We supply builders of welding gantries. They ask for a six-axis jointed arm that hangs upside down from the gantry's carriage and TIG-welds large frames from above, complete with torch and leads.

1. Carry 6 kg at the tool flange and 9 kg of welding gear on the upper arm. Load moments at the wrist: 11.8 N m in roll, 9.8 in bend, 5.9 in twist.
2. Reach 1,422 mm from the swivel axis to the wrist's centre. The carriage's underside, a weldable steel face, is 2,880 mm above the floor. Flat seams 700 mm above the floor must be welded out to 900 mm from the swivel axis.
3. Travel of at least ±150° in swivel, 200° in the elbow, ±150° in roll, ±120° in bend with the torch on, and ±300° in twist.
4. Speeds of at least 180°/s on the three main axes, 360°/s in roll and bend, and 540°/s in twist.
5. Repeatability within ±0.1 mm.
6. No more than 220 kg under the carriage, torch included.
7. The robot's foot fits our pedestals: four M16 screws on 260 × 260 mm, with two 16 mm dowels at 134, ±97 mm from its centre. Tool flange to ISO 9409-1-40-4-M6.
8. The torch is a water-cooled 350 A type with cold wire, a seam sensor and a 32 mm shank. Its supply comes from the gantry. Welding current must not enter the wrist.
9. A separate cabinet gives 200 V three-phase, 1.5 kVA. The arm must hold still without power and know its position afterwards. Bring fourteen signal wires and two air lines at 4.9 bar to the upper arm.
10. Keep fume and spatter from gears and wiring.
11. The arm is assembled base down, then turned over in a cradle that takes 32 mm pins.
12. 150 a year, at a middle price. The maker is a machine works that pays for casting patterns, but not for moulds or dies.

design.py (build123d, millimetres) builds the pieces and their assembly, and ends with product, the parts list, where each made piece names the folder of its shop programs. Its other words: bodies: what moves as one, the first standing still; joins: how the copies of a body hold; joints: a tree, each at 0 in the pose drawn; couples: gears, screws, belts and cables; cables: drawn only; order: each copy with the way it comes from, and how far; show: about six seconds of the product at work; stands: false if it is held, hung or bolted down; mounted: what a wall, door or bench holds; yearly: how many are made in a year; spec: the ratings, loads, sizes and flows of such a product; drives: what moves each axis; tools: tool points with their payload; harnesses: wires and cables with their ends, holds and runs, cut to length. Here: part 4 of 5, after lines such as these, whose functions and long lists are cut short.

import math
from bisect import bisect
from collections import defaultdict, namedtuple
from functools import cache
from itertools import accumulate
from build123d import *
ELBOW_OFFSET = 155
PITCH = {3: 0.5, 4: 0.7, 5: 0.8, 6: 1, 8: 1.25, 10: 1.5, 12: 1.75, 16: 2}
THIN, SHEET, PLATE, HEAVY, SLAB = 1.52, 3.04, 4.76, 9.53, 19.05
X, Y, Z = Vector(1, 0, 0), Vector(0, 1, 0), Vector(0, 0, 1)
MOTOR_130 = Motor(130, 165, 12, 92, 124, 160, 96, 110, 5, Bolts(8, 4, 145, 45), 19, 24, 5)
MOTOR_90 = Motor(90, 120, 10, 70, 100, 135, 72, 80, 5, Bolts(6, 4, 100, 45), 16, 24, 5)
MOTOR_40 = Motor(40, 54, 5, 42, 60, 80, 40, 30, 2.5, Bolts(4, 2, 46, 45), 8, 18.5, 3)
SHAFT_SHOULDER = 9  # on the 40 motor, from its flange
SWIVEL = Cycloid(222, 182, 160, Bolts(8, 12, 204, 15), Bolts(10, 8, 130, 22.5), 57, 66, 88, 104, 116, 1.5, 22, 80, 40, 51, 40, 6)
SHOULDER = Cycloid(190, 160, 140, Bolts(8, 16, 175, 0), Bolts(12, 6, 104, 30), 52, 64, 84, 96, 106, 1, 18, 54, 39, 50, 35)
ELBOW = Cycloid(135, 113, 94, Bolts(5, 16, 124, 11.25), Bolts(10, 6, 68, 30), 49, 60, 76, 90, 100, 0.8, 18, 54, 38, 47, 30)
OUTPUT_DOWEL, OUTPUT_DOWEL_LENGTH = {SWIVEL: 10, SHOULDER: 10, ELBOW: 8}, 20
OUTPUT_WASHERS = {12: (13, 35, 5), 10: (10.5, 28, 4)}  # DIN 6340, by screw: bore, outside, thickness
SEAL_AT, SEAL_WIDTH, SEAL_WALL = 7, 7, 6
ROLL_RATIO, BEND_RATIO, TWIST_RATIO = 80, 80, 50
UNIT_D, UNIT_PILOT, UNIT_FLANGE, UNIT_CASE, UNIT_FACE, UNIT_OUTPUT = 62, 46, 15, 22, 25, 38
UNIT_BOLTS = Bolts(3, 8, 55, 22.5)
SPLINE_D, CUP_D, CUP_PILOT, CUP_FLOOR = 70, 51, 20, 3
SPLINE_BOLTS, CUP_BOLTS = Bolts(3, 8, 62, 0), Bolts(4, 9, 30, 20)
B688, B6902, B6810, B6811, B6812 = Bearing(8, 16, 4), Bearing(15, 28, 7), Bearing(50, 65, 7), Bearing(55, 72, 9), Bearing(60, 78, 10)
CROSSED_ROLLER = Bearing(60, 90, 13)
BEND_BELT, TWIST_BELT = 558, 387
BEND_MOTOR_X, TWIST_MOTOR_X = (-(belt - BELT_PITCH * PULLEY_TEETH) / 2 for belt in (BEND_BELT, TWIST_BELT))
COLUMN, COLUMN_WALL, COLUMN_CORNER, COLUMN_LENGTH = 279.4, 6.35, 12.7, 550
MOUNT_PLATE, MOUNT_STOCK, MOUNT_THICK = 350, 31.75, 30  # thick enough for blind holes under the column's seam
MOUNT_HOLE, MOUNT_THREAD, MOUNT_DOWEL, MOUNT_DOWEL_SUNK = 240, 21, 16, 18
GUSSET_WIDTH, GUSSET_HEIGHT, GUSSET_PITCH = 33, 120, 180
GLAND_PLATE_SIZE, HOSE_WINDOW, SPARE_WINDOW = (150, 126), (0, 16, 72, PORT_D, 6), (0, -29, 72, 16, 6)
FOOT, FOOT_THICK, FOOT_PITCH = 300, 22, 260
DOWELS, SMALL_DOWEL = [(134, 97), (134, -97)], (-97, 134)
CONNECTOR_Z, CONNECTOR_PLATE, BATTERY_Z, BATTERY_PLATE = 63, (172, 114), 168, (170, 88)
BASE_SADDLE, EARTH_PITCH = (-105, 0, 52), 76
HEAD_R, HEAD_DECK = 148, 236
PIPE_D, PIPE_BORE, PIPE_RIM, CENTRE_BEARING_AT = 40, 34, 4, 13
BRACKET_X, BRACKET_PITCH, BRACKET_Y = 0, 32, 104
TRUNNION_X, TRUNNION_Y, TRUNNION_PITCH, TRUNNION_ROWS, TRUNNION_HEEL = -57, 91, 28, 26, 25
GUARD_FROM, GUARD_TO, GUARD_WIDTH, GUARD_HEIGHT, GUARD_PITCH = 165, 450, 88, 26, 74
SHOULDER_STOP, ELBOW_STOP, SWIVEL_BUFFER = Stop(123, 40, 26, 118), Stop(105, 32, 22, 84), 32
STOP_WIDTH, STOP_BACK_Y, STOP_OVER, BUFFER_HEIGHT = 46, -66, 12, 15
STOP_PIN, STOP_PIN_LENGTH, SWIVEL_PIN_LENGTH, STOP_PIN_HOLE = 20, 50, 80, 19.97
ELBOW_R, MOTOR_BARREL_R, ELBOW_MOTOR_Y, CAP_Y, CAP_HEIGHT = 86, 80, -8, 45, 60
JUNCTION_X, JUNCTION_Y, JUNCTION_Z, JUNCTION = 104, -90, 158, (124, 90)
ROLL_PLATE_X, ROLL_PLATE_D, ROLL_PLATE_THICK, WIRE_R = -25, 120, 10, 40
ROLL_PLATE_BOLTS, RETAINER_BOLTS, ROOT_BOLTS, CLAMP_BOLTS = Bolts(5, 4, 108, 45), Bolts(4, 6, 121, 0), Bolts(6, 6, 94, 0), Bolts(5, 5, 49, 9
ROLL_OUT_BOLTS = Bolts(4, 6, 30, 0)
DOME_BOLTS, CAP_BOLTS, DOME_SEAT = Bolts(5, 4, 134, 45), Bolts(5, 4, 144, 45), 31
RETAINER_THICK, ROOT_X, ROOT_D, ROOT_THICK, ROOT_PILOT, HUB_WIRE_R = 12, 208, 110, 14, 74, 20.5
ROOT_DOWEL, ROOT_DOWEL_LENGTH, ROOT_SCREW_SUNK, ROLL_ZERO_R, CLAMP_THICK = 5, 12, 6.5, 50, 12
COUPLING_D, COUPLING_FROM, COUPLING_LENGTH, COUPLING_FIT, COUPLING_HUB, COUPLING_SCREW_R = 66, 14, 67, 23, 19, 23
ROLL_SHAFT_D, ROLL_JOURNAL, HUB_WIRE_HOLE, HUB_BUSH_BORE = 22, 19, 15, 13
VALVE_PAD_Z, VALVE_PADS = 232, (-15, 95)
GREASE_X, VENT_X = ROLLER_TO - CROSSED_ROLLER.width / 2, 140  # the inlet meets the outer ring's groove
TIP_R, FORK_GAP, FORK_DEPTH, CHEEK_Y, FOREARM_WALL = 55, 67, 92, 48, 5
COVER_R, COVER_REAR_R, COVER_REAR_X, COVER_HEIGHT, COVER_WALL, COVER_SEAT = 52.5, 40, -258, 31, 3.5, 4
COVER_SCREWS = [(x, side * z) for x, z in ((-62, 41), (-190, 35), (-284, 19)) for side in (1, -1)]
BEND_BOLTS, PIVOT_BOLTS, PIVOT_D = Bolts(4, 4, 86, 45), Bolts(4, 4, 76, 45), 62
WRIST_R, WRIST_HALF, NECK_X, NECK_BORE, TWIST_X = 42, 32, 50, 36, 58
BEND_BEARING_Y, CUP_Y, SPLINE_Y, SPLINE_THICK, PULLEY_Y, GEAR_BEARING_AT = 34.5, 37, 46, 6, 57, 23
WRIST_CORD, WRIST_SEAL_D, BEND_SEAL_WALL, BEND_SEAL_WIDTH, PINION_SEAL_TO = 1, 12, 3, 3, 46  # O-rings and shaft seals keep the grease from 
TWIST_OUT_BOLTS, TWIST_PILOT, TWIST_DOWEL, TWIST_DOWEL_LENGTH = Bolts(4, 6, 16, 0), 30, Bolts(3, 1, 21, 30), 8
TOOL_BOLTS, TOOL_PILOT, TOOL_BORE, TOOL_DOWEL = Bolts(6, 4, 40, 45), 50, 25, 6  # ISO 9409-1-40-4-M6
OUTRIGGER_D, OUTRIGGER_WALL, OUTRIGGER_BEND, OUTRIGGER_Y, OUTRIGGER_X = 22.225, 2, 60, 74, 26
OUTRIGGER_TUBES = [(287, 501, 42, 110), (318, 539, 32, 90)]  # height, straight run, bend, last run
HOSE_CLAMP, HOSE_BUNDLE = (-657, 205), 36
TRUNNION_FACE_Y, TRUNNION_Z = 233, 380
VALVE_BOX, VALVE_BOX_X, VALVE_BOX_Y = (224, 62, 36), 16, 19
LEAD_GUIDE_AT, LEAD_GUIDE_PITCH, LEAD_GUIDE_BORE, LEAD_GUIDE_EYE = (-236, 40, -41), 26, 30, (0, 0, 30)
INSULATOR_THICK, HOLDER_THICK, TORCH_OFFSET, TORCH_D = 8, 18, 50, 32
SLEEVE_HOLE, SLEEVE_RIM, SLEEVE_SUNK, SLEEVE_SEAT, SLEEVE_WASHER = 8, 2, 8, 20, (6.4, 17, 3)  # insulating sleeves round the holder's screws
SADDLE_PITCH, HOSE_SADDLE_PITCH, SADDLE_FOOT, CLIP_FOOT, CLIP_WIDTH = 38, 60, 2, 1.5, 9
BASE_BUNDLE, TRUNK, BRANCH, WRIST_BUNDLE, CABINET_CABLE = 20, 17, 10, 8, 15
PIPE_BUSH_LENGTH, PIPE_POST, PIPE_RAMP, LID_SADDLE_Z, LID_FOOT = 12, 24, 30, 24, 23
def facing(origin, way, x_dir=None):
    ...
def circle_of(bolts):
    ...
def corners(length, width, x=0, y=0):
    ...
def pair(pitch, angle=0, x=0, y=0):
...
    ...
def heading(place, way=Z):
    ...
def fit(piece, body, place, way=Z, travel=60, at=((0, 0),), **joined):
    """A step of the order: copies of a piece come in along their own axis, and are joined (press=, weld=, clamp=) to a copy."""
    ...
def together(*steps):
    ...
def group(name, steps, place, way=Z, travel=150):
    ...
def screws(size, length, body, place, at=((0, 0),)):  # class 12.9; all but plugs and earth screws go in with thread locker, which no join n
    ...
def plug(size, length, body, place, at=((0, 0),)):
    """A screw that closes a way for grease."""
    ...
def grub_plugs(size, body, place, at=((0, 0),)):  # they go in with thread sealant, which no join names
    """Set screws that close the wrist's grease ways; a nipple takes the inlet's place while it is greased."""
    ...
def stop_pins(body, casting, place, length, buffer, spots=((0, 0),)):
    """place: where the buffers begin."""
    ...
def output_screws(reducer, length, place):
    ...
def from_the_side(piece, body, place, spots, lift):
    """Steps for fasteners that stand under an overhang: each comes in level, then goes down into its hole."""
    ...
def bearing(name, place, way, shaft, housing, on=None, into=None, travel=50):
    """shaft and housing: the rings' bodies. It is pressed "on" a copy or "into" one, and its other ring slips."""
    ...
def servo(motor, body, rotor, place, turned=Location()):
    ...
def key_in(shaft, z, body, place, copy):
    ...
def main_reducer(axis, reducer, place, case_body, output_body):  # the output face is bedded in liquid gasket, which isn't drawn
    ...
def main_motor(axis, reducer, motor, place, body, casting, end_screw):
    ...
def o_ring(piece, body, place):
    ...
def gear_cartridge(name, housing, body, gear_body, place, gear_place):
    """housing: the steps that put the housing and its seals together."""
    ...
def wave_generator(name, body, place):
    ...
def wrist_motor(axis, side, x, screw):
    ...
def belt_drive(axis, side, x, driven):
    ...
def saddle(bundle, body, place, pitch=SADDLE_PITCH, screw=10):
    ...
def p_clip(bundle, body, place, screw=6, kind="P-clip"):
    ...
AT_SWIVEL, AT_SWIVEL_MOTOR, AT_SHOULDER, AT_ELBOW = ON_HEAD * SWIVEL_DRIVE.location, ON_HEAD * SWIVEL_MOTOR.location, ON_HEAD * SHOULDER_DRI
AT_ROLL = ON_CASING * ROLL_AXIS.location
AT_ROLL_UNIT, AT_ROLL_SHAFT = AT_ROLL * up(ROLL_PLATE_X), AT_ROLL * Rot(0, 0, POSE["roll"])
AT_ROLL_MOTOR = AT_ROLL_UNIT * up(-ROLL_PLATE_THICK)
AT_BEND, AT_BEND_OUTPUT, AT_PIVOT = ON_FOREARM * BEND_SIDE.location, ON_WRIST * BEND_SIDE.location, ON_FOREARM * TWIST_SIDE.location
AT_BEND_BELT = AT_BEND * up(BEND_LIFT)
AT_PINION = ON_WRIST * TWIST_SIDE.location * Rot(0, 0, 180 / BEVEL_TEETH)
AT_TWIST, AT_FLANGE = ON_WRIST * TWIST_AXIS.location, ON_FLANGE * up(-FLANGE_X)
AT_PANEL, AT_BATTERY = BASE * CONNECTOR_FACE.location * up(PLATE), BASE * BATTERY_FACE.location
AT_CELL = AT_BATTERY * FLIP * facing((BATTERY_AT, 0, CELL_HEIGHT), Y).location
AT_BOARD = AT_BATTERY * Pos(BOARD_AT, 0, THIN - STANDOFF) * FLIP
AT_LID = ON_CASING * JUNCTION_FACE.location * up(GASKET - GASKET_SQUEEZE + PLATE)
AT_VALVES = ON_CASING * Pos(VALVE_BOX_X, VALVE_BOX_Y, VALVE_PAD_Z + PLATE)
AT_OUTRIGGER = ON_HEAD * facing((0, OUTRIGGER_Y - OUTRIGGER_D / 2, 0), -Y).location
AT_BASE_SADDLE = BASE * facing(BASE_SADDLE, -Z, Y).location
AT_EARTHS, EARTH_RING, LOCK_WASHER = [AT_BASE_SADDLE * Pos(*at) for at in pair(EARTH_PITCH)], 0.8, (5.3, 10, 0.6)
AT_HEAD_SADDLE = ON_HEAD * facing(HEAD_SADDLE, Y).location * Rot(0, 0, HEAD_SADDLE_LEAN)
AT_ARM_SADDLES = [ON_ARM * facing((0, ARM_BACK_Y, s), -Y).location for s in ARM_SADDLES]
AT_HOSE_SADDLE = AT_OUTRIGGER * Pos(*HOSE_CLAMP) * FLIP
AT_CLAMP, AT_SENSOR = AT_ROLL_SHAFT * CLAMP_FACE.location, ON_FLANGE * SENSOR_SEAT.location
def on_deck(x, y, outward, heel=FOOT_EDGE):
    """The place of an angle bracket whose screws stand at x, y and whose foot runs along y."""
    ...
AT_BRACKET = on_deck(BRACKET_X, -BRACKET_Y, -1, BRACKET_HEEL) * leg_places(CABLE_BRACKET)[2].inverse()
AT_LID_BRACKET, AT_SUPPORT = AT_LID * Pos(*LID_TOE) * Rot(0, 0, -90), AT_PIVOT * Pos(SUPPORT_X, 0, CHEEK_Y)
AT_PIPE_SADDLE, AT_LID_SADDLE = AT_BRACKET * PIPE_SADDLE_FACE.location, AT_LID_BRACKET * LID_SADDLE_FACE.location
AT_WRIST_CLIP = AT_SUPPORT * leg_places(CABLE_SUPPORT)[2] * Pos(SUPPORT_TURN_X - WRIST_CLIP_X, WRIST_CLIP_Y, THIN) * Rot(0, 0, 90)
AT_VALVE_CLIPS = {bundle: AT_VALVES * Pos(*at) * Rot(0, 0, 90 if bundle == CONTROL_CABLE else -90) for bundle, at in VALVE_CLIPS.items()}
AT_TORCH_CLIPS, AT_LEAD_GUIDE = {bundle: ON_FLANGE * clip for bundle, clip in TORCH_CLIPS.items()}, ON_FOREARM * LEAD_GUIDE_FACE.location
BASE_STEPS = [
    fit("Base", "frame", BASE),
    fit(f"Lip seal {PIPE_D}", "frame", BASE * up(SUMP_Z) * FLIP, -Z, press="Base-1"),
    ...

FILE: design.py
ARM_STEPS = [
    *main_reducer("shoulder", SHOULDER, AT_SHOULDER, "head", "arm"),
    *main_motor("shoulder", SHOULDER, MOTOR_130, AT_SHOULDER, "head", "Swivel head-1", 40),
    *group("lower arm", [fit("Lower arm", "arm", ON_ARM),
                         *(fit("Grease nipple", "arm", ON_ARM * back.location) for back in (SHOULDER_BACK, ELBOW_BACK)),
                         *stop_pins("arm", "Lower arm-1", ON_ARM * SHOULDER_HUB.location, STOP_PIN_LENGTH, SHOULDER_STOP.buffer, SHOULDER_BUFFERS),
                         *stop_pins("arm", "Lower arm-1", ON_ARM * ELBOW_HUB.location, STOP_PIN_LENGTH, ELBOW_STOP.buffer, ELBOW_BUFFERS)], AT_SHOULDER),
    *output_screws(SHOULDER, 40, ON_ARM * SHOULDER_BACK.location),
]

CASING_STEPS = [
    *group("casing", [
        fit("Elbow casing", "casing", ON_CASING),
        *main_reducer("elbow", ELBOW, AT_ELBOW, "casing", "arm"),
        *main_motor("elbow", ELBOW, MOTOR_90, AT_ELBOW, "casing", "Elbow casing-1", 35),
        *plug(6, 8, "casing", ON_CASING * ELBOW_OUTLET.location),
        fit("Grease nipple", "casing", ON_CASING * Pos(GREASE_X, 0, VALVE_PAD_Z)),
        *plug(5, 10, "casing", ON_CASING * Pos(VENT_X, 0, VALVE_PAD_Z))], AT_ELBOW, -Z),
    *output_screws(ELBOW, 35, ON_ARM * ELBOW_BACK.location),
    *group("roll drive", [
        fit("Roll motor plate", "casing", AT_ROLL_UNIT),
        servo(MOTOR_40, "casing", "roll rotor", AT_ROLL_MOTOR),
        screws(4, 10, "casing", AT_ROLL_MOTOR * up(-MOTOR_40.flange) * FLIP, pair(MOTOR_40.bolts.circle, -45)),
        *wave_generator("Roll", "roll rotor", AT_ROLL_MOTOR * up(SHAFT_SHOULDER)),
        together(fit("Roll reducer case", "casing", AT_ROLL_UNIT), fit("Roll reducer output", "forearm", AT_ROLL_SHAFT * up(ROLL_PLATE_X))),
        screws(3, 16, "casing", AT_ROLL_MOTOR * FLIP, UNIT_BOLTS),
        grub_plugs(5, "casing", AT_ROLL_MOTOR * FLIP, ROLL_PORTS),
        fit("Roll stub", "forearm", AT_ROLL_SHAFT),
        screws(4, 12, "forearm", AT_ROLL_SHAFT * up(6), ROLL_OUT_BOLTS),
        key_in(ROLL_SHAFT_D, STUB_KEY_AT, "forearm", AT_ROLL_SHAFT, "Roll stub-1"),
        fit("Bellows coupling", "forearm", AT_ROLL_SHAFT * up(COUPLING_FROM), clamp="Roll stub-1"),  # takes up length and offset between the reducer's bearing and the crossed roller
        fit("Coupling sleeve", "forearm", AT_ROLL_SHAFT * up(COUPLING_FROM), travel=80, snap="Bellows coupling-1")], AT_ROLL, -Z, 260),
    screws(5, 20, "casing", AT_ROLL_MOTOR * FLIP, ROLL_PLATE_BOLTS),
    fit("Junction gasket", "casing", ON_CASING * JUNCTION_FACE.location),
]

# The mitre gears and strain wave reducers are packed with grease as they go together, and topped up through their ports with the outlet open.
# Flat joints are bedded in liquid gasket, which isn't drawn
WRIST_STEPS = [
    fit("Wrist body", "wrist", ON_WRIST),
    *(grub_plugs(5, "wrist", ON_WRIST * port.location) for port in GEAR_ROOM_PORTS),
    bearing("Bearing 6811", AT_PIVOT * up(GEAR_BEARING_AT), Z, "forearm", "wrist", into="Wrist body-1"),
    fit("Twist shim", "wrist", ON_WRIST * NECK_FACE.location),
    *group("twist input", [
        *gear_cartridge("twist housing", [fit("Twist housing", "wrist", AT_TWIST), o_ring(TWIST_HOUSING, "wrist", AT_TWIST)], "wrist", "twist input", AT_TWIST, AT_TWIST),
        *(grub_plugs(4, "wrist", AT_TWIST * port.location * up(-0.2)) for port in TWIST_PORTS),
        *wave_generator("Twist", "twist input", AT_TWIST * up(PULLEY_Y))], AT_TWIST),
    *group("twist reducer", [  # the dowel is pressed on the bench, over an anvil in the empty cup
        together(fit("Twist reducer case", "wrist", AT_TWIST * up(TWIST_X)), fit("Twist reducer output", "flange", AT_FLANGE * up(TWIST_X))),
        fit("Dowel 3", "flange", AT_FLANGE * up(OUTPUT_FACE - TWIST_DOWEL_SUNK), at=circle_of(TWIST_DOWEL), press="Twist reducer output-1")], AT_TWIST, travel=60),
    screws(3, 30, "wrist", AT_TWIST * up(TWIST_X + UNIT_FLANGE), UNIT_BOLTS),
    fit("Tool flange", "flange", AT_FLANGE),
    screws(4, 10, "flange", AT_FLANGE * up(OUTPUT_FACE + FLANGE_FLOOR), TWIST_OUT_BOLTS),
]

# The hub is screwed to the forearm from behind, before the roll bearing goes on it.
ROOT_STEPS = [
    *group("roll hub", [
        fit("Roll shaft", "forearm", AT_ROLL_SHAFT, clamp="Bellows coupling-1"),  # tightened last, through the junction's window
        key_in(ROLL_JOURNAL, ROLL_KEY_AT, "forearm", AT_ROLL_SHAFT, "Roll shaft-1"),
        fit("Roll hub", "forearm", AT_ROLL_SHAFT, press="Roll shaft-1"),
        fit("Washer 6", "forearm", AT_ROLL_SHAFT * up(HUB_FLOOR)),
        screws(6, 16, "forearm", AT_ROLL_SHAFT * up(HUB_FLOOR + END_WASHER[2])),
        fit("Dowel 5", "forearm", AT_ROLL_SHAFT * up(ROOT_X - ROOT_DOWEL_LENGTH / 2), at=ROOT_DOWEL_AT, press="Roll hub-1")], AT_ROLL, -Z),
    screws(6, 16, "forearm", AT_ROLL_SHAFT * ROOT_SCREW_SEAT.location, ROOT_BOLTS),
    *group("retainer", [fit("Bearing retainer", "casing", AT_ROLL),
                        fit(f"Lip seal {ROLL_SEAL_D}", "casing", AT_ROLL * up(HUB_FLOOR - SEAL_WIDTH - 1), press="Bearing retainer-1")], AT_ROLL, -Z, 160),
    bearing("Crossed roller", AT_ROLL * up(ROLLER_FROM), -Z, "forearm", "casing", on="Roll hub-1", travel=150),
    fit("Bearing clamp", "forearm", AT_ROLL_SHAFT, -Z, 150),
    screws(5, 20, "forearm", AT_CLAMP, CLAMP_BOLTS),
    fit("Hub bush", "forearm", AT_CLAMP, at=HUB_WIRE_AT, press="Roll hub-1"),
    key_in(ROLL_SHAFT_D, SHAFT_KEY_AT, "forearm", AT_ROLL_SHAFT, "Roll shaft-1"),
]

FOREARM_STEPS = [
    *group("forearm", [
        fit("Forearm", "forearm", ON_FOREARM),
        *ROOT_STEPS,
        *group("wrist", WRIST_STEPS, ON_FOREARM, X),
        *group("twist pinion", [
            *gear_cartridge("pivot housing", [
                fit("Pivot housing", "forearm", AT_PIVOT),
                fit(f"Lip seal {WRIST_SEAL_D}", "forearm", AT_PIVOT * up(PINION_SEAL_TO - SEAL_WIDTH), -Z, press="Pivot housing-1"),
                fit("Pivot shim", "forearm", AT_PIVOT * up(WRIST_HALF), -Z),
                o_ring(PIVOT_HOUSING, "forearm", AT_PIVOT)], "forearm", "twist pinion", AT_PIVOT, AT_PINION),
            fit("Pulley", "twist pinion", AT_PINION * up(PULLEY_Y))], AT_PIVOT),
        screws(4, 12, "forearm", AT_PIVOT * up(HOUSING_FACE), PIVOT_BOLTS),
        grub_plugs(4, "forearm", AT_PIVOT * up(CHEEK_Y), BEND_ZERO),
        *group("bend output", [
            fit("Bend hub", "wrist", AT_BEND_OUTPUT),
            bearing("Bearing 6812", AT_BEND * up(BEND_BEARING_Y), Z, "wrist", "forearm", on="Bend hub-1"),
            fit("Wave washer", "wrist", AT_BEND_OUTPUT * up(WAVE_WASHER_AT))], AT_BEND),
        fit("Bend flexspline", "wrist", AT_BEND_OUTPUT),
        screws(4, 16, "wrist", AT_BEND_OUTPUT * up(CUP_Y + CUP_FLOOR), CUP_BOLTS),
        fit("Wrist shim", "forearm", AT_BEND * up(BEND_BEARING_TO)),
        *group("bend housing", [
            fit("Bend housing", "forearm", AT_BEND),
            o_ring(BEND_HOUSING, "forearm", AT_BEND),
            fit("Bend circular spline", "forearm", AT_BEND, -Z),
            screws(3, 10, "forearm", AT_BEND * up(HOUSING_TOP), SPLINE_SCREWS)], AT_BEND),
        screws(4, 12, "forearm", AT_BEND * up(HOUSING_FACE), BEND_BOLTS),
        *group("bend input", [
            fit("Bend shaft", "bend input", AT_BEND),
            bearing("Bearing 688", AT_BEND * up(CUP_Y - B688.width), -Z, "bend input", "wrist", on="Bend shaft-1"),
            key_in(8, WAVE_KEY_AT, "bend input", AT_BEND, "Bend shaft-1"),
            fit("Bend wave generator", "bend input", AT_BEND * up(OUTER_BEARING_AT - WAVE_HUB)),
            bearing("Bearing 688", AT_BEND * up(OUTER_BEARING_AT), Z, "bend input", "forearm", on="Bend shaft-1"),
            fit("Seal track", "bend input", AT_BEND * up(PULLEY_Y), press="Bend shaft-1"),
            *group("bearing cover", [
                fit("Bearing cover", "forearm", AT_BEND),
                fit("Bend seal", "forearm", AT_BEND * up(BEARING_COVER_TOP), press="Bearing cover-1"),
                o_ring(BEARING_COVER, "forearm", AT_BEND)], AT_BEND, travel=60),
            *plug(4, 5, "forearm", AT_BEND * up(BEARING_COVER_TOP), BEND_PORTS),
            key_in(8, PULLEY_KEY_AT, "bend input", AT_BEND_BELT, "Bend shaft-1"),
            fit("Pulley", "bend input", AT_BEND_BELT * up(PULLEY_Y))], AT_BEND),
        screws(3, 12, "forearm", AT_BEND * up(BEARING_COVER_TOP), BEARING_COVER_SCREWS),
        {"group": "cable support", "steps": [
            fit("Cable support", "forearm", AT_SUPPORT),
            *p_clip(WRIST_BUNDLE, "forearm", AT_WRIST_CLIP, 8),
            fit("Nut 4", "forearm", AT_WRIST_CLIP * up(-THIN) * FLIP, travel=8)]},
        {"put": ["@cable support"], "path": [heading(AT_SUPPORT, X * 62), heading(AT_SUPPORT, Z * 60)]},
        fit("Button screw M3x8", "forearm", AT_PIVOT * up(CHEEK_Y + THIN), at=SUPPORT_SCREWS),
        fit("Bend motor spacer", "forearm", AT_BEND * Pos(BEND_MOTOR_X, 0, CHEEK_Y)),
        *wrist_motor("bend", AT_BEND_BELT, BEND_MOTOR_X, 20),
        *wrist_motor("twist", AT_PIVOT, TWIST_MOTOR_X, 16),
        *belt_drive("bend", AT_BEND_BELT, BEND_MOTOR_X, "bend input"),
        *belt_drive("twist", AT_PIVOT, TWIST_MOTOR_X, "twist pinion")], AT_ROLL),
    *(screws(4, 20, "casing", AT_ROLL * up(HUB_FLOOR), [spot]) for spot in circle_of(RETAINER_BOLTS)),
]

EARTH_SCREWS = screws(5, 10, "frame", AT_BASE_SADDLE * up(EARTH_RING + LOCK_WASHER[2]), pair(EARTH_PITCH))
# The harnesses lie in the arm by now; the slit bushes go round them and home, and the saddles over them.
WIRING_STEPS = [
    fit("Lock washer 5", "frame", AT_BASE_SADDLE * up(EARTH_RING), at=pair(EARTH_PITCH)),  # over the earth wires' rings
    EARTH_SCREWS,
    fit("Mouth bush", "head", ON_HEAD * up(HEAD_DECK - PIPE_LENGTH) * FLIP, travel=20, press="Cable pipe-1"),
    fit("Pipe bush", "head", ON_HEAD * up(HEAD_DECK + PIPE_RIM), travel=20, press="Cable pipe-1"),
    *saddle(BASE_BUNDLE, "frame", AT_BASE_SADDLE),
    fit("Cable bracket", "head", AT_BRACKET, -X, 15),
    screws(8, 20, "head", ON_HEAD * up(HEAD_DECK + PLATE), pair(BRACKET_PITCH, 0, BRACKET_X, -BRACKET_Y)),
    *saddle(BASE_BUNDLE, "head", AT_PIPE_SADDLE, screw=8),
    *saddle(TRUNK, "head", AT_HEAD_SADDLE, screw=8),
    *(step for place in AT_ARM_SADDLES for step in saddle(TRUNK, "arm", place)),
    *(fit(name, "casing", AT_ROLL_MOTOR * Pos(*at) * FLIP, travel=20, press="Roll motor plate-1") for name, at in zip(("Branch bush", "Wrist bush"), WIRE_HOLES)),
]

CLOSING_STEPS = [
    *group("connector plate", [
        fit("Connector plate", "frame", AT_PANEL * up(-PLATE)),
        *(step for at in PLUG_PLACES for step in (
            together(fit("Bulkhead housing", "frame", AT_PANEL, at=[at]), fit("Contact insert", "frame", AT_PANEL, at=[at])),
            screws(4, 10, "frame", AT_PANEL * Pos(*at, 4), PLUG_SCREWS))),
        fit("User socket", "frame", AT_PANEL, at=[USER_SOCKET_AT]),
        fit("Air union", "frame", AT_PANEL, at=AIR_AT)], AT_PANEL),
    screws(5, 12, "frame", AT_PANEL, plate_screws(CONNECTOR_PLATE)),
    *group("battery cover", [
        fit("Battery cover", "frame", AT_BATTERY),
        fit("Standoff", "frame", AT_BOARD * up(-STANDOFF), -Z, at=BOARD_HOLES, press="Battery cover-1"),
        fit("Battery board", "frame", AT_BOARD),
        fit("Button screw M3x6", "frame", AT_BOARD * up(BOARD_THICK), at=BOARD_HOLES),
        fit("Battery clip", "frame", AT_BATTERY * Pos(BATTERY_AT, 0) * FLIP),
        fit("Button screw M3x6", "frame", AT_BATTERY * up(THIN), at=pair(BATTERY_SCREWS, x=BATTERY_AT)),
        fit("Battery", "frame", AT_CELL, clamp="Battery clip-1")], AT_BATTERY),
    screws(5, 10, "frame", AT_BATTERY * up(THIN), plate_screws(BATTERY_PLATE)),
    *group("junction lid", [
        fit("Junction lid", "casing", AT_LID * up(-PLATE)),
        fit("User socket", "casing", AT_LID, at=[LID_SOCKET_AT]),
        fit("Air union", "casing", AT_LID, at=LID_AIR_AT),
        fit("Lid bush", "casing", AT_LID, at=[LID_TRUNK_AT], press="Junction lid-1")], AT_LID, travel=45),
    screws(4, 12, "casing", AT_LID, plate_screws(JUNCTION)),
    fit("Lid bracket", "casing", AT_LID_BRACKET, -X, 30),
    screws(4, 8, "casing", AT_LID * up(PLATE), LID_BRACKET_SCREWS),
    *saddle(TRUNK, "casing", AT_LID_SADDLE, screw=8),
    fit("Cable guard", "arm", ON_ARM * GUARD_FACE.location * Pos(-GUARD_WIDTH / 2, 0)),
    screws(4, 10, "arm", ON_ARM * GUARD_FACE.location * up(THIN), GUARD_SCREWS),
    *group("motor cap", [fit("Motor cap", "casing", ON_CASING * CAP_FACE.location),  # cap and dome are bedded in liquid gasket, which isn't drawn
                         fit("Encoder seal", "casing", ON_CASING * CAP_FACE.location * up(CAP_HEIGHT), travel=15, press="Motor cap-1")], ON_CASING * CAP_FACE.location, travel=100),
    screws(5, 40, "casing", ON_CASING * CAP_FACE.location * up(DOME_SEAT), CAP_BOLTS),
    fit("Rear dome", "casing", ON_CASING * ROLL_REAR.location, travel=100),
    screws(5, 40, "casing", ON_CASING * ROLL_REAR.location * up(DOME_SEAT), DOME_BOLTS),
    *(step for side in (AT_BEND, AT_PIVOT) for step in (
        fit("Side cover", "forearm", side * up(CHEEK_Y)),  # on liquid gasket, which isn't drawn
        screws(5, 12, "forearm", side * up(CHEEK_Y + COVER_SEAT), COVER_SCREWS))),
]

TRUNNION_FACES = [ON_HEAD * facing((TRUNNION_X, side * TRUNNION_FACE_Y, TRUNNION_Z), Y * side).location for side in (1, -1)]
HANGING_STEPS = [
    *(step for side, face in zip((1, -1), TRUNNION_FACES) for step in (
        fit("Trunnion arm", "head", on_deck(TRUNNION_X, side * TRUNNION_Y, side, TRUNNION_HEEL), X),
        screws(10, 35, "head", ON_HEAD * up(HEAD_DECK + SLAB), TRUNNION_SCREWS[side]),
        fit("Trunnion", "head", face),
        screws(12, 40, "head", face * up(-SLAB) * FLIP))),
    *group("column", [
        fit("Mounting plate", "frame", BASE * up(-MOUNT_THICK)),
        fit("Column", "frame", BASE, -Z, weld="Mounting plate-1"),  # MAG fillet welds
        *(fit("Gusset", "frame", BASE * Rot(0, 0, quarter) * facing((COLUMN / 2, (side * GUSSET_PITCH - HEAVY) / 2, -MOUNT_THICK), Y).location, X, weld="Column-1")
          for quarter in (0, 90, 180, 270) for side in (1, -1)),
        *(fit(name, "frame", BASE * up(-MOUNT_DOWEL_SUNK), at=[at], press="Mounting plate-1") for name, at in zip(("Dowel 16", "Diamond pin"), DOWELS)),
        fit("Gland plate", "frame", BASE * HOSE_PORT.location),
        screws(5, 10, "frame", BASE * HOSE_PORT.location * up(SHEET), plate_screws(GLAND_PLATE_SIZE)),
        *(fit(name, "frame", BASE * HOSE_PORT.location * up(SHEET), at=[window[:2]], press="Gland plate-1") for name, window in (("Hose bush", HOSE_WINDOW), ("Blind grommet", SPARE_WINDOW))),
        fit("Trunk bush", "frame", BASE * CABLE_PORT.location, at=PLUG_PLACES, press="Column-1")], BASE, -Z),
    *from_the_side("Washer 16", "frame", BASE * up(FOOT_THICK + 2), corners(FOOT_PITCH, FOOT_PITCH), 5),
    *from_the_side("Screw M16x45", "frame", BASE * up(FOOT_THICK + 5), corners(FOOT_PITCH, FOOT_PITCH), 47),
    *(fit("Hood", "frame", AT_PANEL * Pos(*at, BULKHEAD_HEIGHT)) for at in PLUG_PLACES),
]

AT_TUBES = {name: ON_HEAD * facing((OUTRIGGER_X, OUTRIGGER_Y, tube[0]), -Y, -X).location for name, tube in zip(("Upper", "Lower"), OUTRIGGER_TUBES)}

DRESS_STEPS = [
    *group("outrigger", [
        fit("Outrigger foot", "head", on_deck(BRACKET_X, BRACKET_Y, -1)),
        *(fit(f"{name} outrigger tube", "head", place, -Z, 20, weld="Outrigger foot-1") for name, place in AT_TUBES.items()),
        fit("Outrigger tip", "head", AT_OUTRIGGER, weld="Upper outrigger tube-1"),
        *(fit("Tube plug", "head", place * mouth, travel=15, press=f"{name} outrigger tube-1")
          for (name, place), (_, run, angle, last) in zip(AT_TUBES.items(), OUTRIGGER_TUBES)
          for mouth in (Rot(0, -90, 0), Pos(run, OUTRIGGER_BEND) * Rot(0, 0, angle) * Pos(last, -OUTRIGGER_BEND) * Rot(0, 90, 0))),
        *saddle(HOSE_BUNDLE, "head", AT_HOSE_SADDLE, HOSE_SADDLE_PITCH, 8)], ON_HEAD, travel=200),
    screws(8, 25, "head", ON_HEAD * up(HEAD_DECK + HEAVY), pair(BRACKET_PITCH, 0, BRACKET_X, BRACKET_Y)),
    fit("Hose bracket", "casing", ON_CASING * up(VALVE_PAD_Z)),
    screws(6, 12, "casing", ON_CASING * up(VALVE_PAD_Z + PLATE), [(x, 0) for x in VALVE_PADS]),
    fit("Valve block", "casing", AT_VALVES),
    *(fit("Hose union", "casing", AT_VALVES * facing(port, -X, Z).location, travel=20) for port in SUPPLY_PORTS),
    fit("Dowel 6", "flange", ON_FLANGE * up(-6), at=TOOL_DOWEL_AT, press="Tool flange-1"),  # m6 in H7, a light drive fit
    fit("Insulator", "flange", ON_FLANGE),
    fit("Torch holder", "flange", ON_FLANGE),
    fit("Insulating sleeve", "flange", ON_FLANGE * up(HOLDER_TOP - SLEEVE_SUNK), at=circle_of(TOOL_BOLTS)),
    fit("Thick washer 6", "flange", ON_FLANGE * up(HOLDER_TOP - SLEEVE_SUNK + SLEEVE_RIM), at=circle_of(TOOL_BOLTS)),
    screws(6, 30, "flange", ON_FLANGE * up(HOLDER_TOP - SLEEVE_SUNK + SLEEVE_RIM + SLEEVE_WASHER[2]), TOOL_BOLTS),
    fit("Seam sensor", "flange", AT_SENSOR),
    together(fit("Torch body", "flange", ON_FLANGE, clamp="Torch holder-1"), fit("Torch neck", "flange", ON_FLANGE)),
    screws(6, 45, "flange", ON_FLANGE * HOLDER_SIDE.location),
    fit("Lead guide", "forearm", AT_LEAD_GUIDE),
    screws(4, 12, "forearm", AT_LEAD_GUIDE * up(4), pair(LEAD_GUIDE_PITCH)),
    *(step for kind, body, clips in (("P-clip", "casing", AT_VALVE_CLIPS), ("Trumpet clip", "flange", AT_TORCH_CLIPS))
      for bundle, place in clips.items() for step in p_clip(bundle, body, place, kind=kind)),
    fit("Valve cover", "casing", ON_CASING * facing((VALVE_BOX_X, VALVE_BOX_Y - VALVE_BOX[1] / 2, VALVE_PAD_Z + PLATE + 0.5), Y, Z).location, X),
    screws(4, 40, "casing", ON_CASING * up(VALVE_PAD_Z + PLATE + VALVE_BOX[2]), VALVE_SCREWS),
]
JOINS += [["Outrigger tip-1", "Lower outrigger tube-1", "weld"], *([f"Gusset-{k + 1}", "Mounting plate-1", "weld"] for k in range(len(PLACES["Gusset"])))]


# ================================================================ pieces
BLUE, GREY, DARK, ZINC = "#1565cf paint", "#9b989b paint", "#3b3632 paint", "zinc steel"
# The foundry delivers the aluminium castings solution treated and aged to T6.
IRON, CAST, ALLOY, MILD, DC01, C45, CASE = "cast iron", "aluminium A356", "aluminium 6061-T6", "mild steel S235", "steel DC01", "steel C45", "case-hardening steel 16MnCr5"
MADE = [
    (IRON, BLUE, ["Base"]),
    (CAST, BLUE, ["Swivel head", "Lower arm", "Elbow casing", "Rear dome", "Motor cap", "Forearm", "Side cover", "Wrist body"]),
    (CASE, "steel", ["Swivel input gear", "Shoulder input gear", "Elbow input gear", "Bevel gear"]),
    (C45, "blackened steel", ["Cable pipe", "Roll stub", "Roll shaft", "Bearing clamp", "Bend hub", "Bend shaft", "Tool flange"]),
    (C45, BLUE, ["Roll hub"]),
    (C45, DARK, ["Trunnion"]),
    (ALLOY, "aluminium", ["Roll motor plate", "Bend housing", "Bearing cover", "Pivot housing"]),
    (ALLOY, "hard anodised aluminium", ["Pulley"]),
    ("stainless steel 304", "stainless steel", ["Twist shim"]),
    (ALLOY, BLUE, ["Bearing retainer", "Twist housing"]),
    (ALLOY, "#55565e paint", ["Torch holder"]),
    ("phenolic laminate", "#4a3326 plastic", ["Insulator"]),
    (MILD, GREY, ["Column", "Mounting plate", "Gusset"]),
    (MILD, DARK, ["Trunnion arm", "Outrigger foot", "Upper outrigger tube", "Lower outrigger tube", "Outrigger tip", "Hose bracket"]),
    (MILD, ZINC, ["Gland plate", "Connector plate", "Wrist motor plate", "Bend motor spacer"]),
    (MILD, BLUE, ["Junction lid", "Lid bracket", "Cable bracket"]),
    (DC01, BLUE, ["Battery cover", "Cable guard"]),
    (DC01, ZINC, ["Pulley flange", "Cable support"]),
    (DC01, "white paint", ["Valve cover"]),
    ("acetal (POM)", "white plastic", ["Hub bush"]),
    ("PA12", "white plastic", ["Coupling sleeve"]),
    ("rubber NBR", "black rubber", ["Junction gasket"]),
    ("FR4", "green plastic", ["Battery board"]),
]
PIECES = {name: {"folder": name.lower().replace(" ", "_"), "material": material, "finish": finish} for material, finish, names in MADE for name in names}


def buy(name, sold_as, finish="steel", material="steel", grams=None, threads=None):
    PIECES[name] = {key: value for key, value in dict(bought=sold_as, finish=finish, material=material, grams=grams, threads=threads).items() if value}


def thread(size, start, end, at=((0, 0),), male=False, pitch=None):
    return [{"male": male, "d": size, "pitch": pitch or PITCH[size], "from": [*spot, start], "to": [*spot, end]} for spot in at]


for motor, rating, grams in ((MOTOR_130, "850 W 5.39 N m (13.8 peak), to 4500 rpm", (4300, 1400, 350, 1450)), (MOTOR_90, "450 W 2.86 N m (8.9 peak), to 4500 rpm", (2600, 1000, 300, 900)),
                             (MOTOR_40, "100 W 0.318 N m (1.1 peak), to 6000 rpm", (340, 180, 60, 120))):
    sold_as = f"AC servomotor for robots 200 V {rating}, with short keyed shaft, shaft seal, 24 V spring brake and absolute encoder"
    buy(f"Motor {motor.square} stator", sold_as, "black paint", grams=grams[0])
    buy(f"Motor {motor.square} brake", sold_as, "black paint", grams=grams[1])
    buy(f"Motor {motor.square} encoder", sold_as, "black plastic", "PBT-GF30", grams[2])
    buy(f"Motor {motor.square} rotor", sold_as, grams=grams[3], threads=thread(motor.end_screw, motor.reach, motor.reach - 3.4 * motor.end_screw))
for name, reducer, sold_as, grams in (("Swivel", SWIVEL, "hollow cycloidal reducer, size 50, 490 N m, 32.54:1, with centre gear", (5600, 7700, 1300)),
                                      ("Shoulder", SHOULDER, "cycloidal reducer, size 60, 600 N m, 121:1", (3500, 4900, 250)), ("Elbow", ELBOW, "cycloidal reducer, size 25, 245 N m, 121:1", (1500, 2040, 130))):
    buy(f"{name} reducer case", sold_as, "blackened steel", grams=grams[0])
    buy(f"{name} reducer carrier", sold_as, grams=grams[1], threads=thread(reducer.out_bolts.size, reducer.face, reducer.face - CARRIER_THREAD, circle_of(reducer.out_bolts)))
    buy("Swivel centre gear" if reducer is SWIVEL else f"{name} reducer crank", sold_as, grams=grams[2])
    buy(f"{name} O-ring", f"O-ring {reducer.pilot - 4} x 2 NBR 70", "black rubber", "rubber NBR")
for name, ratio, bolts in (("Roll", ROLL_RATIO, ROLL_OUT_BOLTS), ("Twist", TWIST_RATIO, TWIST_OUT_BOLTS)):
    sold_as = f"strain wave reducer unit, size 17, {ratio}:1, with output bearing"
    buy(f"{name} reducer case", sold_as, "blackened steel", grams=200, threads=thread(3, 0, UNIT_FLANGE, circle_of(UNIT_BOLTS)) if name == "Roll" else None)
    buy(f"{name} reducer output", sold_as, grams=130, threads=thread(4, UNIT_FACE, UNIT_FACE - UNIT_THREAD, circle_of(bolts)))
    buy(f"{name} wave generator", sold_as, grams=60)
BEND_SET = f"strain wave reducer set, flat cup, size 20, {BEND_RATIO}:1"
buy("Bend circular spline", BEND_SET, grams=75, threads=thread(3, SPLINE_Y + SPLINE_THICK, SPLINE_Y, circle_of(SPLINE_BOLTS)))
buy("Bend flexspline", BEND_SET, grams=35)
buy("Bend wave generator", BEND_SET, grams=60)
BEARINGS = {"Bearing 688": B688, "Bearing 6902": B6902, "Bearing 6810": B6810, "Bearing 6811": B6811, "Bearing 6812": B6812, "Crossed roller": CROSSED_ROLLER}
for name, size in BEARINGS.items():
    for part in ("inner", "outer"):
        buy(f"{name} {part} ring", f"{'crossed roller bearing' if size is CROSSED_ROLLER else 'ball bearing with contact seals (2RS)'} {size.bore} x {size.outside} x {size.width}")
for shaft in (WRIST_SEAL_D, ELBOW.hub, SHOULDER.hub, SWIVEL.hub, ROLL_SEAL_D):
    buy(f"Lip seal {shaft}", f"rotary shaft lip seal {shaft} x {shaft + 2 * SEAL_WALL} x {SEAL_WIDTH}", "black rubber", "rubber NBR")
buy("Seal track", "hardened and ground precision collar 8 x 12, 3.04 long")
buy("Bend seal", f"rotary shaft lip seal {WRIST_SEAL_D} x {WRIST_SEAL_D + 2 * BEND_SEAL_WALL} x {BEND_SEAL_WIDTH}", "black rubber", "rubber NBR")
for name, groove in O_RINGS.items():
    buy(name, f"O-ring {groove.d - 2 * WRIST_CORD} x {WRIST_CORD} NBR 70", "black rubber", "rubber NBR")
buy("Encoder seal", "self-gripping edge seal with side lip, for a wall of 3 to 6, joined to a ring", "black rubber", "rubber NBR")
buy("Wave washer", "bearing preload wave washer with overlapping ends, for a bore of 16: 11.7 x 15.7 x 0.25, 2.3 high when free, 44 N at 1.6", material="spring steel")
PIECES["Wave washer"]["flexible"] = True
for name, length in (("Bend", BEND_BELT), ("Twist", TWIST_BELT)):
    buy(f"{name} belt", f"toothed belt 060 S4.5M {length}", "black rubber", "rubber CR")
BUSHES = {"Pipe bush": (PIPE_BORE, BASE_BUNDLE, PIPE_BUSH_LENGTH, 0.8), "Mouth bush": (PIPE_BORE, PIPE_BORE - 6, 8, 0), "Trunk bush": (TRUNK_HOLE, CABINET_CABLE, 9, 1), "Lid bush": (TRUNK_HOLE, TRUNK, 9, 1),
          "Branch bush": (WIRE_HOLE_D, BRANCH, 12, 0.6), "Wrist bush": (WIRE_HOLE_D, WRIST_BUNDLE, 12, 0.6)}
for name, (hole, bundle, *_) in BUSHES.items():
    buy(name, f"slit cable grommet {bundle} in {hole}", "black rubber", "rubber NBR")
for bundle in (TRUNK, BASE_BUNDLE, HOSE_BUNDLE):
    buy(f"Saddle {bundle}", f"lined cable saddle clamp {bundle}", ZINC)
for bundle in (WRIST_BUNDLE, *VALVE_CLIPS):
    buy(f"P-clip {bundle}", f"lined P-clip DIN 3016, {bundle} x {CLIP_WIDTH}", ZINC)
for bundle in TORCH_CLIPS:
    buy(f"Trumpet clip {bundle}", f"hinged hose clip with bell mouth, bore {bundle}", "black plastic", "PA6")
buy("Lead guide", f"hinged sliding guide for robot dress, bore {LEAD_GUIDE_BORE}, with foot", "black plastic", "PA6", 15)
SCREW_STANDARDS = {"Screw": "ISO4762", "Button screw": "ISO7380", "Set screw": "ISO4026"}
for name in PLACES:
    kind, _, size = name.rpartition(" ")
    if kind in SCREW_STANDARDS:
        PIECES[name] = {"bought": f"{SCREW_STANDARDS[kind]} {size}"}
for name, d, length in (("Dowel 3", TWIST_DOWEL.size, TWIST_DOWEL_LENGTH), ("Dowel 5", ROOT_DOWEL, ROOT_DOWEL_LENGTH), ("Dowel 8", 8, OUTPUT_DOWEL_LENGTH), ("Dowel 10", 10, OUTPUT_DOWEL_LENGTH),
                        ("Dowel 16", MOUNT_DOWEL, 35), ("Stop pin 50", STOP_PIN, STOP_PIN_LENGTH), ("Stop pin 80", STOP_PIN, SWIVEL_PIN_LENGTH)):
    PIECES[name] = {"bought": f"ISO2338 {d}x{length}"}
PIECES |= {"Nut 4": {"bought": "ISO4032 M4"}, "Washer 4": {"bought": "ISO7089 M4"}, "Washer 16": {"bought": "ISO7089 M16"}, "Standoff": {"bought": "STANDOFF M3x8"}}
for size, (bore, outside, thick) in OUTPUT_WASHERS.items():
    buy(f"Hardened washer {size}", f"hardened washer DIN 6340 {bore} x {outside} x {thick}", "blackened steel")
buy("Diamond pin", "ground diamond dowel pin 16 m6 x 35")
buy("Dowel 6", "insulating zirconia dowel pin 6 m6 x 20", "white", "ceramic", 3.4)
buy("Insulating sleeve", "insulating flanged sleeve for M6, glass-epoxy G11", "#b9b27a plastic", "FR4")
buy("Thick washer 6", "thick washer DIN 7349 6.4 x 17 x 3", ZINC)
buy("Lock washer 5", "serrated lock washer DIN 6798 A 5.3 x 10 x 0.6", ZINC)
buy("Taper plug", "socket taper plug DIN 906 M10x1", ZINC, threads=thread(10, 0, -8, male=True, pitch=1))
buy("Bellows coupling", "metal bellows coupling 66 x 67 with clamp hubs, bores 22 with keyways, 60 N m (90 peak), 1.5 axial and 0.2 radial travel", "aluminium", "aluminium", 450)
buy("Sealing ring 4", "copper sealing ring DIN 7603 A 4 x 8 x 1", "copper", "copper")
buy("Sealing ring 5", "copper sealing ring DIN 7603 A 5 x 9 x 1", "copper", "copper")
buy("Sealing ring 6", "copper sealing ring DIN 7603 A 6 x 10 x 1", "copper", "copper")
buy("Wrist shim", "laminated peel shim 72 x 77.8, sold 1.5 thick and peeled to suit")
buy("Pivot shim", "laminated peel shim 55.2 x 60, sold 1 thick and peeled to suit")
buy("Washer 3", "shaft end washer 3.2 x 12 x 1")
buy("Washer 6", "shaft end washer 6.6 x 25 x 3")
buy("Key 2", "parallel key DIN 6885 A 2 x 2 x 6")
buy("Key 6", "parallel key DIN 6885 A 6 x 6 x 20")
for stop in (SHOULDER_STOP, ELBOW_STOP):
    buy(f"Buffer {stop.buffer}", f"polyurethane buffer sleeve {stop.buffer} x {BUFFER_HEIGHT}, 95 Shore A", "black rubber", "TPU")
buy("Hose bush", "slit cable grommet 36 in a window 72 x 46", "black rubber", "rubber NBR")
buy("Blind grommet", "blind grommet for a window 72 x 16", "black rubber", "rubber NBR")
buy("Tube plug", "ribbed end cap for 22 tube", "black plastic", "LDPE", 3)
buy("Grease nipple", "grease nipple DIN 71412 A M6", ZINC, threads=thread(6, 0, -5.5, male=True))
CONNECTOR = "heavy-duty connector size 10B, 42 crimp contacts 10 A 250 V, lever locked"
buy("Bulkhead housing", CONNECTOR, "#b5b5b8 paint", "aluminium A380", 110)
buy("Contact insert", CONNECTOR, "grey plastic", "PC", 70)
buy("Hood", CONNECTOR, "#b5b5b8 paint", "aluminium A380", 230)
buy("User socket", "round panel connector, 16 pins, M20x1, with cap", "black plastic", "zinc", 45, thread(20, 0, -5, male=True, pitch=1))
buy("Air union", "push-in bulkhead union for 6 hose, M10x1", "black plastic", "brass", 14, thread(10, 0, -5, male=True, pitch=1))
buy("Battery", "lithium battery pack ER6 3.6 V with lead", "#6a3fa0 plastic", "steel", 20)
buy("Battery clip", "battery clip for one AA cell", "black plastic", "PA6", 6, thread(3, 0, 6, pair(BATTERY_SCREWS)))
buy("Valve block", "insulated torch connection block 350 A with three ways, gas solenoid valve 24 V and M8 sensor socket", "white plastic", "acetal (POM)", 700,
    [{"male": True, "d": 12, "pitch": 1, "from": [x + SPIGOT_THREAD + 1, y, z], "to": [x, y, z]} for x, y, z in SUPPLY_PORTS])
buy("Hose union", "insulated hose union, nut M12x1, with crimp ferrule for a hose of 16", "#2a6fd0 plastic", "brass", 35, thread(12, -SPIGOT_THREAD, 0, pitch=1))
TORCH = "water-cooled robot TIG torch 350 A with adjustable cold wire guide and strain relief"
buy("Torch body", TORCH, "#3d3c44 plastic", "PA6-GF30", 450, thread(20, 86, 72, [(TORCH_OFFSET, 0)], pitch=1))
buy("Torch neck", TORCH, "#8a6f63 paint", "copper", 600, thread(20, 86, 74, [(TORCH_OFFSET, 0)], True, 1)
    + [{"male": False, "d": 4, "pitch": PITCH[4], "from": point(clip), "to": point(clip, 0, 0, -TONGUE_THICK)} for clip in TORCH_CLIPS.values()])
buy("Seam sensor", "optical seam sensor 24 V, 32 x 30, with lead and M8 stud", "#9a9080 paint", "aluminium", 70, thread(8, 0, -12, male=True))


# ================================================================ wiring
# The cabinet, which is left out, holds the supplies and drivers, and reaches the arm by the plugs 1BC and 2BC:
#   200 V three-phase from six servo amplifiers, 2BC: swivel and elbow 3.8 A (11 peak), shoulder 6.9 A (17), roll, bend and twist 0.9 A (2.9)
#   24 V from six brake outputs, 2BC, 0.4 A each; the stop button drops the amplifiers' contactors and these outputs, and the spring brakes close
#   5 V and data from six encoder inputs, 1BC, 0.15 A each, and 3.6 V from the battery board's J3, 20 uA each: a screened cable of three pairs to each encoder
#   earth from the leading contact of 2BC to a screw of its own in the base, and from a second screw there to each motor's frame
# Fourteen user wires and two air lines run from the base's connector plate to the junction lid.
def end(on, by, place, at=(0, 0, 0), out=Z, row=X, **more):
    return {"on": on, "by": by, "at": point(place, *at), "out": heading(place, out), "row": heading(place, row), **more}


def loose_end(body, by, place, at, out, **more):
    return {"body": body, "by": by, "at": point(place, *at), "out": heading(place, out), **more}


def held(by, place, at, along=Z):
    return ({"by": by} if by else {}) | {"at": point(place, *at), "along": heading(place, along)}


def in_saddle(bundle, place):
    return held(f"Saddle {bundle}-{PLACES[f'Saddle {bundle}'].index(place) + 1}", place, (0, 0, saddle_height(bundle)), Y)


def in_clip(bundle, place, kind="P-clip"):
    return held(f"{kind} {bundle}-{PLACES[f'{kind} {bundle}'].index(place) + 1}", place, clip_eye(bundle), Y)


def in_bush(name, number=1):
    return held(f"{name}-{number}", PLACES[name][number - 1], (0, 0, (BUSH_RIM - BUSHES[name][2]) / 2))


def closed_later(holds):
    """Holds whose pieces go on when the harness has been laid."""
    return {name: hold | {"after": hold["by"]} for name, hold in holds.items()}


def led(place, *points):
    return [point(place, *at) for at in points]


def sleeved(*via, cover="sleeve"):
    """A run in a closed, spatter-proof sleeve, as all are outside the castings."""
    return {"via": list(via), "cover": cover}


def braided(*via):
    return sleeved(*via, cover="braid")


def tails(run, fork, axis, power, encoder):
    return run(fork, power, f"{axis} power"), run(fork, encoder, f"{axis} encoder")


# By axis: motor, its copy, phase wire, rated amps.
MOTORS = dict(swivel=(MOTOR_90, 1, "AWG20 flex", 3.8), shoulder=(MOTOR_130, 1, "AWG16 PTFE", 6.9), elbow=(MOTOR_90, 2, "AWG20 flex", 3.8),
              roll=(MOTOR_40, 1, "AWG24 PTFE", 0.9), bend=(MOTOR_40, 2, "AWG24 PTFE", 0.9), twist=(MOTOR_40, 3, "AWG24 PTFE", 0.9))
FINE, USER_WIRES = "AWG26 flex", [0.2] * 8 + [0.75] * 2 + [1.25] * 4


def motor_ends(*axes, **more):
    ends = {}
    for axis in axes:
        motor, number = MOTORS[axis][:2]
        parts = {MOTOR_130: ("stator", "encoder"), MOTOR_90: ("brake", "brake"), MOTOR_40: ("brake", "encoder")}[motor]
        for kind, part, (plug, mouth) in zip(("power", "encoder"), parts, SOCKETS[motor]):
            piece = f"Motor {motor.square} {part}"
            ends[f"{axis} {kind}"] = end(f"{piece}-{number}", plug, PLACES[piece][number - 1] * mouth.location, keyed="by the branch's length and its label", **more)
    return ends


def pins(name, count=6, first=1):
    return [f"{name}.{first + k}" for k in range(count)]


def power_wires(axis, start, finish):
    n, (phase, amps) = list(MOTORS).index(axis) + 1, MOTORS[axis][2:]
    brake = FINE if MOTORS[axis][0] is MOTOR_40 else "AWG22 PTFE"
    nets = [(f"U{n}", f"{phase} red", amps), (f"V{n}", f"{phase} white", amps), (f"W{n}", f"{phase} blue", amps),
            (f"BRAKE{n}", f"{brake} yellow", 0.4), ("BRAKE0", f"{brake} grey", 0.4), ("PE", f"{phase} green-yellow", 0)]
    return [[net, a, b, size, current] for (net, size, current), a, b in zip(nets, start, finish)]


def encoder_nets(axis):
    n = list(MOTORS).index(axis) + 1
    return [("+5V", "red", 0.15), ("0V", "black", 0.15), (f"DATA{n}+", "blue", 0.02), (f"DATA{n}-", "violet", 0.02), ("FG", "screen", 0),
            (f"BAT{n}", "orange", 0.001), ("BAT0", "brown", 0.001)]


def encoder_cable(axis, start, finish, first=1):
    return {"kind": "3x2x0.14 screened twisted pair robot cable", "d": 4, "from": start, "to": finish,
            "cores": [[net, str(first + k), str(1 + k), colour, amps] for k, (net, colour, amps) in enumerate(encoder_nets(axis))]}


def from_base(k, axis):
    """An axis's wires and encoder cable as far as the main harness goes; the cable's jacket ends in the base, where its cores part for 1BC and the battery."""
    to = f"{axis} link" if axis in WRIST_AXES else axis
    cores = zip(encoder_nets(axis), pins("1BC", 5, 5 * k + 1) + pins("battery", 2, 2 * k + 1), pins("cores", 7, 7 * k + 1))
    return ([*power_wires(axis, [*pins("2BC", 5, 5 * k + 1), "earths.1"], pins(f"{to} power")),
             *([net, a, b, f"{FINE} {colour.replace('screen', 'clear')}", amps] for (net, colour, amps), a, b in cores)],
            encoder_cable(axis, "cores", f"{to} encoder", 7 * k + 1))


def wrist_links(way, other):
    """Under the dome, each wrist motor has one pair of plugs for power and one for its encoder."""
    return {name: loose_end("casing", plug, ON_CASING, (x, WRIST_LINK_Y, ELBOW_OFFSET), way, row=heading(ON_CASING, Y), mates=f"{other}.{name}", keyed="by colour and label",
                            fitted_in_place=True, after="Wrist bush-1")
            for name, (plug, x) in WRIST_LINKS.items()}


WRIST_AXES, WRIST_LINK_Y = ("bend", "twist"), 38
WRIST_LINKS = {"bend link power": ("Micro-Fit 2x3", -56), "twist link power": ("Micro-Fit 2x3", -68), "bend link encoder": ("Micro-Fit 2x4", -80), "twist link encoder": ("Micro-Fit 2x4", -92)}
MAIN_WIRES, MAIN_CABLES = zip(*(from_base(k, axis) for k, axis in enumerate(MOTORS)))

# Both harnesses are crimped and tested on the board, and threaded with bare contacts ahead, which are then pushed into their housings:
# the main harness from the base outward, the wrist harness from the forearm back through the hub.
MAIN_HARNESS = {
    "name": "Main", "after": "@forearm",
    "ends": {
        **{f"{k}BC": end(f"Bulkhead housing-{k}", "heavy-duty 42", AT_PANEL, (*at, INSERT_BACK), -Z, Y, drawn=f"Contact insert-{k}", amps=10, keyed="by coding pins") for k, at in enumerate(PLUG_PLACES, 1)},
        **{f"user {k}": end(plate, "M23 16", place, (*at, PANEL_BACK), -Z, drawn=f"User socket-{k}", fitted_in_place=k == 2)  # its pinned insert snaps into the shell after threading
           for k, plate, place, at in ((1, "Connector plate-1", AT_PANEL, USER_SOCKET_AT), (2, "Junction lid-1", AT_LID, LID_SOCKET_AT))},
        **{f"air {k}": end(f"Air union-{k}", "fitting", place, (0, 0, PANEL_BACK), -Z) for k, place in enumerate(PLACES["Air union"], 1)},
        "battery": {"board": "Battery board-1", "ref": "J3"},
        "cores": held("strip", BASE, (-178, -34, 50), X), "earths": held("splice", BASE, (-160, 20, 30), X),
        **{f"earth {k}": end(screw, "ring M5", place, out=-Y, row=Z, after=screw) for k, (screw, place) in enumerate(zip(EARTH_SCREWS["put"], AT_EARTHS), 1)},
        **motor_ends("swivel", "shoulder", "elbow", "roll", fitted_in_place=True), **wrist_links(-Z, "Wrist")},
    "holds": {
        **closed_later({"base": in_saddle(BASE_BUNDLE, AT_BASE_SADDLE), "pipe": in_bush("Pipe bush"), "post": in_saddle(BASE_BUNDLE, AT_PIPE_SADDLE), "head": in_saddle(TRUNK, AT_HEAD_SADDLE),
                        "arm 1": in_saddle(TRUNK, AT_ARM_SADDLES[0]), "arm 2": in_saddle(TRUNK, AT_ARM_SADDLES[1]), "casing": in_saddle(TRUNK, AT_LID_SADDLE),
                        "lid": in_bush("Lid bush"), "plate": in_bush("Branch bush")}),
        "swivel fork": held(None, ON_HEAD, (-22, -52, 256), X), "shoulder fork": held(None, ON_HEAD, (-12, 52, 400)), "elbow fork": held(None, ON_CASING, (14, 9, 78)),
        "link fork": held(None, ON_CASING, (-76, -8, 110), Y),
        "floor": held("tape", ON_CASING, (74, -38, 111), -X) | {"on": "Elbow casing-1"}},  # a tie on a stick-on mount
    "runs": [
        *([name, 190, "base"] for name in ("2BC", "user 1", "air 1", "air 2")),
        sleeved("1BC", 95, "cores", cover="twisted"), ["cores", 85, "base"],
        braided("battery", 180, *led(BASE, (-206, -18, 135), (-208, -20, 85)), "cores"),
        ["earth 2", 180, "2BC"], ["earth 1", 115, *led(BASE, (-170, 40, 45), (-185, 30, 34)), "earths"], ["earths", 65, "base"],
        ["base", 505, *led(BASE, (-55, -8, 38), (5, -48, 28), (62, -8, 24), (36, 40, 38), (4, 12, 66), (0, 0, 110), (0, 0, 200)), "pipe"],  # a turn round the axis takes up the swivel
        sleeved("pipe", 43.5, "post"),
        sleeved("post", 160, *led(ON_HEAD, (4, -8, 308), (16, -34, 314), (22, -52, 288), (6, -53, 262)), "swivel fork"),
        sleeved("post", 138, *led(ON_HEAD, (-2, 12, 320), (-10, 42, 362)), "shoulder fork"),
        *tails(sleeved, "swivel fork", "swivel", 65, 53), *tails(sleeved, "shoulder fork", "shoulder", 70, 110),
        *tails(braided, "elbow fork", "elbow", 36, 46), *tails(braided, "plate", "roll", 65, 95),
        sleeved("post", 290, *led(ON_HEAD, (2, -12, 316), (4, -50, 330), (-6, -98, 300), (-26, -148, 276), (-24, -180, 294)), "head"),
        sleeved("head", 425, *led(ON_HEAD, (70, -195, 395), (105, -205, 460), (85, -195, 530)), "arm 1"),
        sleeved("arm 1", 247, "arm 2"),
        sleeved("arm 2", 505, *led(ON_ARM, (5, -200, 530), (50, -235, 625), (140, -248, 655), (208, -195, 615)), "casing", 27, "lid"),
        ["lid", 85, "user 2"], ["lid", 105, "air 3"], ["lid", 100, "air 4"],
        braided("lid", 130, *led(ON_CASING, (124, -56, 164), (118, -42, 136), (100, -38, 116)), "floor"),
        braided("floor", 105, *led(ON_CASING, (40, -18, 106), (20, 6, 100)), "elbow fork"),
        braided("lid", 180, *led(ON_CASING, (108, -57, 166), (60, -53, 157), (14, -48, 155)), "plate"),
        ["plate", 95, *led(ON_CASING, (-64, -40, 142), (-75, -30, 118)), "link fork"],
        *(["link fork", 70, name] for name in WRIST_LINKS)],
    "wires": [*(wire for wires in MAIN_WIRES for wire in wires), ["PE", "2BC.PE", "earth 2.1", "AWG16 PTFE green-yellow"], ["PE", "earth 1.1", "earths.1", "AWG16 PTFE green-yellow"],
              *([f"USER{k}", f"user 1.{k}", f"user 2.{k}", f"{size} mm2 PTFE white", 1 if size < 0.5 else 3] for k, size in enumerate(USER_WIRES, 1))],
    "cables": [*MAIN_CABLES, *({"kind": "PU hose 6x4", "d": 6, "from": f"air {k}", "to": f"air {k + 2}"} for k in (1, 2))],
}

WRIST_HARNESS = {
    "name": "Wrist", "after": "@cable support",
    "ends": {**wrist_links(Z, "Main"), **motor_ends(*WRIST_AXES, after="@twist motor")},
    "holds": {**closed_later({"plate": in_bush("Wrist bush")}), "support": in_clip(WRIST_BUNDLE, AT_WRIST_CLIP), "twist fork": held(None, ON_FOREARM, (-222, 10, 29), X)},
    "runs": [*([name, length, *led(ON_CASING, (x, 30, 192)), "plate"] for (name, (_, x)), length in zip(WRIST_LINKS.items(), (80, 85, 95, 110))),
             # It passes loosely through the hub bush, so that its whole length to the support takes up the roll.
             braided("plate", 395, *led(ON_CASING, (30, 0, 200), (80, 0, 206), (125, 0, 184)), *led(PLACES["Hub bush"][0], (0, 0, 4), (0, 0, -HUB_BUSH_LENGTH - 4)), "support"),
             braided("support", 115, *led(ON_FOREARM, (-290, -12, 17), (-262, 2, 28)), "twist fork"),
             *tails(braided, "support", "bend", 70, 68), *tails(braided, "twist fork", "twist", 60, 64)],
    "wires": [wire for axis in WRIST_AXES for wire in power_wires(axis, pins(f"{axis} link power"), pins(f"{axis} power"))],
    "cables": [encoder_cable(axis, f"{axis} link encoder", f"{axis} encoder") for axis in WRIST_AXES],
}

BATTERY_LEAD = {
    "name": "Battery lead", "after": "Battery-1",
    "ends": {"pack": end("Battery-1", "lead", AT_CELL, (0, 0, -CELL_LENGTH / 2), -Z), "board": {"board": "Battery board-1", "ref": "J1"}},
    "runs": [sleeved("pack", 80, "board", cover="twisted")],
    "wires": [["PACK1", "pack.1", "board.1", f"{FINE} red", 0.001], ["BAT0", "pack.2", "board.2", f"{FINE} black", 0.001]],
}


# ---------------------------------------------------------------- cabinet cables and welding dress
def in_plane(place, y, *points):
    return led(place, *((x, y, z) for x, z in points))


def line(name, kind, d, start, finish, *runs, holds=None, **more):
    """A harness of one cable or hose."""
    return {"name": name, "ends": {"start": start, "finish": finish}, "holds": holds or {}, "runs": list(runs), "cables": [{"kind": kind, "d": d, "from": "start", "to": "finish", **more}]}


COLUMN_TOP = -MOUNT_THICK - COLUMN_LENGTH
CABINET_CABLES = [
    line(f"Cable {k}BC", kind, CABINET_CABLE, end(f"Bulkhead housing-{k}", "heavy-duty 42", AT_PANEL, (x, 0, BULKHEAD_HEIGHT + HOOD_HEIGHT), drawn=f"Hood-{k}", keyed="by coding pins", fitted_in_place=True),
         loose_end("frame", "open", BASE, (0, -x, COLUMN_TOP - 5), Z, fitted_in_place=True),
         sleeved("start", length, *in_plane(BASE, -x, (-385, 56), (-418, 10), (-411, -52), (-318, -110), (-190, -138)), "column", cover="grey sleeve"),
         ["column", 530, *in_plane(BASE, -x, (-40, -175), (0, -280)), "finish"], holds={"column": in_bush("Trunk bush", k)})
    for k, kind, length, (x, _) in zip((1, 2), ("12x2x0.2 screened twisted pair cable", "13x1.5 + 24x0.34 cable"), (510, 470), PLUG_PLACES)]


def torch_leads(name, bundle, ways, length, over_forearm, eye, over_wrist, tails):
    """Hoses in one sleeve, clipped at valve block and torch. They slide and turn in the guide, so that their whole length takes up the wrist's twist."""
    return {"name": name, "after": "Lead guide-1",
            "ends": {**{f"port {k}": end("Valve block-1", "fitting", AT_VALVES, VALVE_PORTS[k], X, Y) for k in ways},
                     **{f"nipple {k}": end("Torch neck-1", "fitting", ON_FLANGE * TORCH_NIPPLES[k].location) for k in ways}},
            "holds": closed_later({"valve": in_clip(bundle, AT_VALVE_CLIPS[bundle]), "torch": in_clip(bundle, AT_TORCH_CLIPS[bundle], "Trumpet clip")}),
            "runs": [sleeved("valve", length, *led(ON_FOREARM, *over_forearm), *led(AT_LEAD_GUIDE * Pos(LEAD_GUIDE_EYE), (-12, eye, 0), (12, eye, 0)), *led(ON_FOREARM, *over_wrist), "torch"),
                     *(run for k in ways for run in ([f"port {k}", tails[0], "valve"], ["torch", tails[1], f"nipple {k}"]))],
            "cables": [{"kind": kind, "d": d, "from": f"port {k}", "to": f"nipple {k}"} for k, (kind, d) in ways.items()]}


SENSOR_CORES = [("+24V", "brown", 0.1), ("SEAM+", "white", 0.02), ("0V", "blue", 0.1), ("SEAM-", "black", 0.02)]
